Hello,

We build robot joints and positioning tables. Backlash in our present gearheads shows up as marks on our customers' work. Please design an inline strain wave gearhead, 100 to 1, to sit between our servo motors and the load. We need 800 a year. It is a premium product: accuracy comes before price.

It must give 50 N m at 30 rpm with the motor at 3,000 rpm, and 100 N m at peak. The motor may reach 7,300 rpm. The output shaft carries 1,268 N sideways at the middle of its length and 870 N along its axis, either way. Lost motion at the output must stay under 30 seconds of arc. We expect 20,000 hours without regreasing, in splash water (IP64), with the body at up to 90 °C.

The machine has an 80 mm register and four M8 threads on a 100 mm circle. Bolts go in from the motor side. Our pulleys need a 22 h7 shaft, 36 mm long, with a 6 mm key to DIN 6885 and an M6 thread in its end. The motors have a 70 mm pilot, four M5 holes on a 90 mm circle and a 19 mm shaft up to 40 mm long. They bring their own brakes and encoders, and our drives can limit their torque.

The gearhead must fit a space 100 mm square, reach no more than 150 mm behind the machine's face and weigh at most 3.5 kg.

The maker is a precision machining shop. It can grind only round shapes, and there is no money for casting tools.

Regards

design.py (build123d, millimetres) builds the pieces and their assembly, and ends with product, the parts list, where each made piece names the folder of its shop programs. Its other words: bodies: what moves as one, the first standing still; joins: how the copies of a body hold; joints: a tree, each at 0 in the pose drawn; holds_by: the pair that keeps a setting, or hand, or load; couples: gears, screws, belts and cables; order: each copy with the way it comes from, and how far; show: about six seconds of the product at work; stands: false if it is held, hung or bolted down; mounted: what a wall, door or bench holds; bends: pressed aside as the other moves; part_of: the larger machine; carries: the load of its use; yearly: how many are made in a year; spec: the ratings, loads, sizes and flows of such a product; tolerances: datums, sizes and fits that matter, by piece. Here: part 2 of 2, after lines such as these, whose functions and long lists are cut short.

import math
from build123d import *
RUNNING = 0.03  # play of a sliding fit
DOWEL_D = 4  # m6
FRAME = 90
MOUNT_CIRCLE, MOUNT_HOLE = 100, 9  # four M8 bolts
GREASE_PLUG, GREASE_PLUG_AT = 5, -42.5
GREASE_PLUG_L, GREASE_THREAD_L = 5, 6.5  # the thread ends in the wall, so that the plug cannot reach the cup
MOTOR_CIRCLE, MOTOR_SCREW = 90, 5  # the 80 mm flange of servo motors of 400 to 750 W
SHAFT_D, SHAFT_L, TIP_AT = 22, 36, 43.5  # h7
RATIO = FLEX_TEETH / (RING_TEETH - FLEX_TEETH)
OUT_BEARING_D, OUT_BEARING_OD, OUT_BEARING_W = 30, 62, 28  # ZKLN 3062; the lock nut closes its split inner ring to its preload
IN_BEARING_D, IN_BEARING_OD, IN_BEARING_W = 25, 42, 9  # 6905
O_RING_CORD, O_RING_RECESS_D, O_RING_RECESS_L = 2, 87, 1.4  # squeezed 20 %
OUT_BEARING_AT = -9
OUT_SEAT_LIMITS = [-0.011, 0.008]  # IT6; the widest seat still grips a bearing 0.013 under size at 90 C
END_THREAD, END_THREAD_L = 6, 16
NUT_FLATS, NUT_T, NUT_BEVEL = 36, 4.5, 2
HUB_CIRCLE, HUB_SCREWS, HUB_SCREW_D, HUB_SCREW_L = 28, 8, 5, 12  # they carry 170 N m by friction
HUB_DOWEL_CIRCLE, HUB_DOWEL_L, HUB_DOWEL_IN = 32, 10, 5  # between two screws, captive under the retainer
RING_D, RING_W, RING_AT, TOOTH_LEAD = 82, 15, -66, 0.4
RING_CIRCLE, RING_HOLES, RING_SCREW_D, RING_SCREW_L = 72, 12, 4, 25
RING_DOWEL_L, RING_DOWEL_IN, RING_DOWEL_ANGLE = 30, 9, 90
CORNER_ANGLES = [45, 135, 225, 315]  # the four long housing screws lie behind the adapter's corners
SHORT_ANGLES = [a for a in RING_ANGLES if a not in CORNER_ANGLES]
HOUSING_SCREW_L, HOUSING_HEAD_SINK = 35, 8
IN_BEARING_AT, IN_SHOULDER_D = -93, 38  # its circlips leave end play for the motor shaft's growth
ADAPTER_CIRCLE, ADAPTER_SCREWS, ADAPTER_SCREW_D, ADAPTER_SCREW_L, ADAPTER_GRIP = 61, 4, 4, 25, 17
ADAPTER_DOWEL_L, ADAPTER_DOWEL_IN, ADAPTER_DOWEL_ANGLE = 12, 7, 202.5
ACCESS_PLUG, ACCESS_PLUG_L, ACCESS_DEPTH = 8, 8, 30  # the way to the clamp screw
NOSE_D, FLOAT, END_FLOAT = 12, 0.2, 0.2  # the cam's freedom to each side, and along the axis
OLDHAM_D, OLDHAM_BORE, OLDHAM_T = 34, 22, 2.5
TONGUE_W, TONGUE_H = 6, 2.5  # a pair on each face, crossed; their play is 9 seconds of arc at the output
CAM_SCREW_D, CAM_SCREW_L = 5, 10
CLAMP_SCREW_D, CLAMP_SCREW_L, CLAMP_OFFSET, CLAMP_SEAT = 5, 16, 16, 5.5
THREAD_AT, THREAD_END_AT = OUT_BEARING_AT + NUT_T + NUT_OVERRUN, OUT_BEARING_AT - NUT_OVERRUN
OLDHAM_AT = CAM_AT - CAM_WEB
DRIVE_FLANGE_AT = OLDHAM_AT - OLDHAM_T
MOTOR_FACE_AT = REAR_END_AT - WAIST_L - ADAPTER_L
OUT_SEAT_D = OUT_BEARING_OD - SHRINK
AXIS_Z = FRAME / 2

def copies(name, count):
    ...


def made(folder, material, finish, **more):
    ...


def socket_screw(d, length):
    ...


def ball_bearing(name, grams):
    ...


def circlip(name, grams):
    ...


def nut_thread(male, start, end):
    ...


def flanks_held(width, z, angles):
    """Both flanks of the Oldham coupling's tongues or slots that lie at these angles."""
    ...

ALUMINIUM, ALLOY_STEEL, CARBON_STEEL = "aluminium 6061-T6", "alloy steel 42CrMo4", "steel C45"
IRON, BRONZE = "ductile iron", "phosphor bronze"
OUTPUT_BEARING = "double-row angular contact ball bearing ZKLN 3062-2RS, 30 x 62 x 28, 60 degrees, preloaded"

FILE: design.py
INPUT_BEARING = "deep groove ball bearing 6905-2RZ C3, 25 x 42 x 9"
SCREW_SEAL = "sealing washer for M4, 4.5 x 7 x 1, steel with a bonded nitrile lip"
WAVE_BEARING = "flexible ball bearing 3E809, 45 x 60 x 9, 23 balls"
# Ratings: 50 N m at 3000 rpm in and 30 rpm out, 100 N m at peak, 7300 rpm in at most. The gearhead is purely mechanical:
# motor, brake, encoder and cables are the customer's. The rated load takes 0.7 N m of the motor. Its drive is limited to
# 1 N m, so that a blocked output stays within the peak even without losses.
# The motor's shaft is clamped before its flange is screwed tight, so that it finds the input bearing's axis.
# Teeth, cup, Oldham ring and wave bearing take 15 g of lithium grease for life, topped up through the port in the neck.
# Screws are of class 12.9. M4 take 2.5 N m, the cam screw 3, the clamp screw 8, retainer screws 9 and the lock nut 32; all but
# the clamp screw have threadlocker. Both plugs and both faces of the adapter have sealant, and IP64 holds with the motor on.
# Grease, threadlocker and sealant are not drawn
RATED_TORQUE, PEAK_TORQUE = 50, 100  # N m at the output
DRIVE_LIMIT = PEAK_TORQUE / RATIO  # N m at the motor
RADIAL_LOAD, AXIAL_LOAD = 1268, 870  # N on the output shaft
FRONT, REAR, TOP, SIDE = [1, 0, 0], [-1, 0, 0], [0, 0, 1], [0, -1, 0]

product = {
    "name": "Strain wave servo gearhead, 90 mm frame, 100 to 1",
    "yearly": 800,
    "pieces": {
        "Main housing": made("main_housing", ALUMINIUM, "aluminium"),
        "Rear housing": made("rear_housing", ALUMINIUM, "aluminium"),
        "Motor adapter": made("motor_adapter", ALUMINIUM, "aluminium"),
        "Circular spline": made("circular_spline", IRON, "grey steel"),
        "Output shaft": made("output_shaft", ALLOY_STEEL, "nickel", threads=nut_thread(True, THREAD_AT, THREAD_END_AT)),
        "Lock nut": made("lock_nut", CARBON_STEEL, "blackened steel", threads=nut_thread(False, NUT_T, 0)),
        "Flexspline": made("flexspline", ALLOY_STEEL, "bright steel", flexible=True),
        "Retainer": made("retainer", CARBON_STEEL, "steel"),
        "Input shaft": made("input_shaft", ALLOY_STEEL, "bright steel"),
        "Oldham ring": made("oldham_ring", BRONZE, "bronze"),
        "Wave generator cam": made("wave_generator_cam", CARBON_STEEL, "steel"),
        "Cam washer": made("cam_washer", BRONZE, "bronze"),
        "Clamp collar": made("clamp_collar", ALLOY_STEEL, "blackened steel"),
        "Output bearing inner ring": ball_bearing(OUTPUT_BEARING, 180),
        "Output bearing outer ring": ball_bearing(OUTPUT_BEARING, 210),
        "Input bearing inner ring": ball_bearing(INPUT_BEARING, 19),
        "Input bearing outer ring": ball_bearing(INPUT_BEARING, 23),
        "Wave bearing": ball_bearing(WAVE_BEARING, 48),
        "Shaft seal": {"bought": "rotary shaft seal 25 x 40 x 5, type AS, nbr", "material": "rubber", "finish": "black rubber", "grams": 8.5},
        "Input seal": {"bought": "rotary shaft seal 30 x 47 x 7, type A, fkm", "material": "rubber FKM", "finish": "brown rubber", "grams": 17},
        "Housing O-ring": {"bought": f"ORING {RING_D}x{O_RING_CORD}", "material": "rubber NBR"},
        "Screw seal ring": {"bought": SCREW_SEAL, "material": "zinc steel", "finish": "zinc steel", "grams": 0.12},
        "Screw seal lip": {"bought": SCREW_SEAL, "material": "rubber NBR", "finish": "black rubber", "grams": 0.01},
        "Output shim": {"bought": "shim ring 50 x 62 x 0.5, steel, DIN 988", "material": "steel strip, cold rolled", "finish": "steel", "grams": 4.1},
        "Output circlip": circlip("bore circlip DIN 472 62 x 2, groove 65 x 2.15", 12),
        "Input circlip": circlip("shaft circlip DIN 471 25 x 1.2, groove 23.9 x 1.3", 1.8),
        "Bore circlip": circlip("bore circlip DIN 472 42 x 1.75, groove 44.5 x 1.85", 5.4),
        "Collar circlip": circlip("shaft circlip DIN 471 23 x 1.2, groove 22 x 1.3", 1.6),
        # Bought with square ends; the fitter rounds their corners to the keyway's, and it is drawn so
        "Output key": {"bought": "parallel key 6 x 6 x 30, square ends, steel C45", "material": CARBON_STEEL, "finish": "bright steel", "grams": 8.4},
        "Hub dowel": {"bought": f"ISO2338 {DOWEL_D}x{HUB_DOWEL_L}"},
        "Housing dowel": {"bought": f"ISO2338 {DOWEL_D}x{RING_DOWEL_L}"},
        "Adapter dowel": {"bought": f"ISO2338 {DOWEL_D}x{ADAPTER_DOWEL_L}"},
        "Retainer screw": socket_screw(HUB_SCREW_D, HUB_SCREW_L),
        "Spline screw": socket_screw(RING_SCREW_D, RING_SCREW_L),
        "Housing screw": socket_screw(RING_SCREW_D, HOUSING_SCREW_L),
        "Adapter screw": socket_screw(ADAPTER_SCREW_D, ADAPTER_SCREW_L),
        "Cam screw": socket_screw(CAM_SCREW_D, CAM_SCREW_L),
        "Clamp screw": socket_screw(CLAMP_SCREW_D, CLAMP_SCREW_L),
        "Grease plug": {"bought": f"ISO4026 M{GREASE_PLUG}x{GREASE_PLUG_L}", "finish": "blackened steel"},
        "Access plug": {"bought": f"ISO4026 M{ACCESS_PLUG}x{ACCESS_PLUG_L}", "finish": "blackened steel"},
    },
    "bodies": {
        "housing": ["Main housing-1"],
        "output": ["Output shaft-1", "Output key-1", "Output bearing inner ring-1", "Lock nut-1", "Flexspline-1", "Retainer-1", "Hub dowel-1",
                   *copies("Retainer screw", HUB_SCREWS)],
        "input": ["Input shaft-1", "Input bearing inner ring-1", "Input circlip-1", "Cam washer-1", "Cam screw-1", "Clamp collar-1",
                  "Clamp screw-1", "Collar circlip-1"],
        "oldham": ["Oldham ring-1"],
        # Of the wave bearing only the inner ring and the oval shape turn with the cam; its outer ring stays with the cup
        "cam": ["Wave generator cam-1", "Wave bearing-1"],
    },
    "joins": [
        ["Output bearing inner ring-1", "Output shaft-1", "press"],
        ["Output bearing outer ring-1", "Main housing-1", "press"],
        ["Input bearing inner ring-1", "Input shaft-1", "press"],
        ["Wave bearing-1", "Wave generator cam-1", "press"],
        ["Shaft seal-1", "Main housing-1", "press"],  # both seals' rubber cases are sold oversize, and drawn as fitted
        ["Input seal-1", "Rear housing-1", "press"],
        ["Output key-1", "Output shaft-1", "press"],
        ["Housing dowel-1", "Main housing-1", "press"],
        ["Adapter dowel-1", "Rear housing-1", "press"],
        ["Hub dowel-1", "Output shaft-1", "press"],
        ["Output circlip-1", "Main housing-1", "snap"],
        ["Input circlip-1", "Input shaft-1", "snap"],
        ["Bore circlip-1", "Rear housing-1", "snap"],
        ["Collar circlip-1", "Input shaft-1", "snap"],
        ["Clamp collar-1", "Input shaft-1", "clamp"],  # it closes the four jaws on the motor's shaft
    ],
    "joints": [
        {"name": "input", "type": "hinge", "on": "housing", "moves": "input", "at": [IN_BEARING_AT - IN_BEARING_W / 2, 0, AXIS_Z], "axis": FRONT},
        {"name": "output", "type": "hinge", "on": "housing", "moves": "output", "at": [OUT_BEARING_AT - OUT_BEARING_W / 2, 0, AXIS_Z], "axis": FRONT},
        {"name": "ring float", "type": "slide", "on": "input", "moves": "oldham", "at": [OLDHAM_AT, 0, AXIS_Z], "axis": TOP, "range": [-FLOAT, FLOAT], "holds_by": "load"},
        {"name": "cam float", "type": "slide", "on": "oldham", "moves": "cam", "at": [OLDHAM_AT, 0, AXIS_Z], "axis": SIDE, "range": [-FLOAT, FLOAT], "holds_by": "load"},
    ],
    # The teeth that mesh are the flexspline's and the circular spline's: the wave bearing walks that mesh round, and the cup
    # falls back two teeth a turn. The pair named is the one that joins the two moving bodies
    "couples": [{"follows": "output", "drive": "input", "ratio": -1 / RATIO, "between": ["Flexspline-1", "Wave bearing-1"]}],
    "bends": [["Flexspline-1", "Wave bearing-1"]],  # the cup is drawn round; in the gearhead it is sprung oval into mesh
    "tolerances": {
        "Main housing": {"features": [{"at": [OUT_SEAT_D / 2, 0, OUT_BEARING_AT - OUT_BEARING_W / 2], "size": OUT_SEAT_LIMITS}]},
        "Input shaft": {"features": flanks_held(TONGUE_W, DRIVE_FLANGE_AT - TONGUE_H / 2, (90, 270))},
        "Wave generator cam": {"features": flanks_held(TONGUE_W, -TONGUE_H, (90, 270))},
        "Oldham ring": {"features": [*flanks_held(TONGUE_W - RUNNING, TONGUE_H / 2, (0, 180)),
                                     *flanks_held(TONGUE_W - RUNNING, -OLDHAM_T - TONGUE_H / 2, (90, 270))]},
    },
    "order": [
        {"group": "output shaft", "steps": [
            {"put": ["Output shaft-1"]},
            {"put": ["Hub dowel-1"], "from": REAR, "travel": 15},
            {"put": ["Output bearing inner ring-1", "Output bearing outer ring-1"], "from": FRONT, "travel": 85},
            {"put": ["Lock nut-1"], "from": FRONT, "travel": 60},
        ]},
        {"group": "cam", "steps": [
            {"put": ["Wave generator cam-1"]},  # graded by its long axis in steps of 0.004, and paired with the measured splines for no backlash
            {"put": ["Wave bearing-1"], "from": FRONT, "travel": 15},
        ]},
        {"group": "wave generator", "steps": [
            {"put": ["Input shaft-1"]},
            {"put": ["Oldham ring-1"], "from": FRONT, "travel": 15},
            {"put": ["@cam"], "from": FRONT, "travel": 15},
            {"put": ["Cam washer-1"], "from": FRONT, "travel": 10},
            {"put": ["Cam screw-1"], "from": FRONT, "travel": 20},
        ]},
        {"group": "input end", "steps": [
            {"put": ["Rear housing-1"]},
            {"put": ["Adapter dowel-1"], "from": REAR, "travel": 15},
            {"put": ["Input bearing inner ring-1", "Input bearing outer ring-1"], "from": FRONT, "travel": 35},
            {"put": ["Bore circlip-1"], "from": FRONT, "travel": 25},
            {"put": ["Input seal-1"], "from": FRONT, "travel": 20},
        ]},
        {"group": "clamp", "steps": [{"put": ["Clamp collar-1"]}, {"put": ["Clamp screw-1"], "from": TOP, "travel": 35}]},
        {"put": ["Main housing-1"]},
        {"put": ["Housing dowel-1"], "from": REAR, "travel": 25},
        {"put": ["@output shaft"], "from": REAR, "travel": 135},
        {"put": ["Output shim-1"], "from": REAR, "travel": 60},
        {"put": ["Output circlip-1"], "from": REAR, "travel": 60},
        {"put": ["Shaft seal-1"], "from": FRONT, "travel": 55},
        {"put": ["Flexspline-1"], "from": REAR, "travel": 50},
        {"put": ["Retainer-1"], "from": REAR, "travel": 55},
        {"put": copies("Retainer screw", HUB_SCREWS), "from": REAR, "travel": 55},
        # The cup's mouth stands free of the housing: one gripper squeezes it oval, the other enters the wave generator by its shaft
        {"put": ["@wave generator"], "from": REAR, "travel": 30},
        {"put": ["Circular spline-1"], "from": REAR, "travel": 65},  # along its dowel, in plain view, into mesh at both lobes
        {"put": copies("Spline screw", len(SHORT_ANGLES)), "from": REAR, "travel": 35},
        {"put": ["Housing O-ring-1"], "from": REAR, "travel": 65},
        {"put": ["@input end"], "from": REAR, "travel": 55},  # its bearing is drawn on against the collar's groove, so the gear takes no force
        *[{"put": [f"Screw seal ring-{k + 1}", f"Screw seal lip-{k + 1}"], "from": REAR, "travel": 15} for k in range(len(CORNER_ANGLES))],
        {"put": copies("Housing screw", len(CORNER_ANGLES)), "from": REAR, "travel": 70},
        {"put": ["Input circlip-1"], "from": REAR, "travel": 30},
        {"put": ["@clamp"], "from": REAR, "travel": 25},
        {"put": ["Collar circlip-1"], "from": REAR, "travel": 10},
        {"put": ["Motor adapter-1"], "from": REAR, "travel": 35},
        {"put": copies("Adapter screw", ADAPTER_SCREWS), "from": REAR, "travel": 45},
        {"put": ["Grease plug-1"], "from": SIDE, "travel": 15},
        {"put": ["Access plug-1"], "from": TOP, "travel": 15},
        {"put": ["Output key-1"], "from": TOP, "travel": 10},
    ],
    "show": [
        {"move": {"input": -360 * RATIO}, "seconds": 3, "steady": True},
        {"move": {"input": -180 * RATIO}, "seconds": 1.5},
        {"move": {"input": 0}, "seconds": 1.5},
    ],
    "carries": [{"on": ["Output shaft-1"], "newtons": RADIAL_LOAD}],
    "stands": False,
    "mounted": ["Main housing-1"],
    "part_of": "servo axis of a robot or positioner",
    "spec": {
        "grams": 2700,
        "size": [TIP_AT - MOTOR_FACE_AT, FRAME, FRAME],
        "ip": 64,
        "mates": [["Main housing-1", f"PCD {MOUNT_CIRCLE}"], ["Motor adapter-1", f"PCD {MOTOR_CIRCLE}"], ["Output shaft-1", f"M{END_THREAD}"]],
        "work": [{"drive": "input", "by": "motor", "out": "output", "travel": 360 / RATIO, "newtons": 1000 * RATED_TORQUE, "rated": 1000 * DRIVE_LIMIT}],
        "loads": [
            {"on": "Output shaft-1", "newtons": RADIAL_LOAD, "way": [0, 0, -1], "at": [TIP_AT - SHAFT_L / 2, 0, AXIS_Z]},
            {"on": "Output shaft-1", "newtons": AXIAL_LOAD, "way": FRONT, "at": [TIP_AT, 0, AXIS_Z]},
            {"on": "Output shaft-1", "newtons": AXIAL_LOAD, "way": REAR, "at": [TIP_AT, 0, AXIS_Z]},
            {"joint": "output", "newton_metres": PEAK_TORQUE},
        ],
    },
}
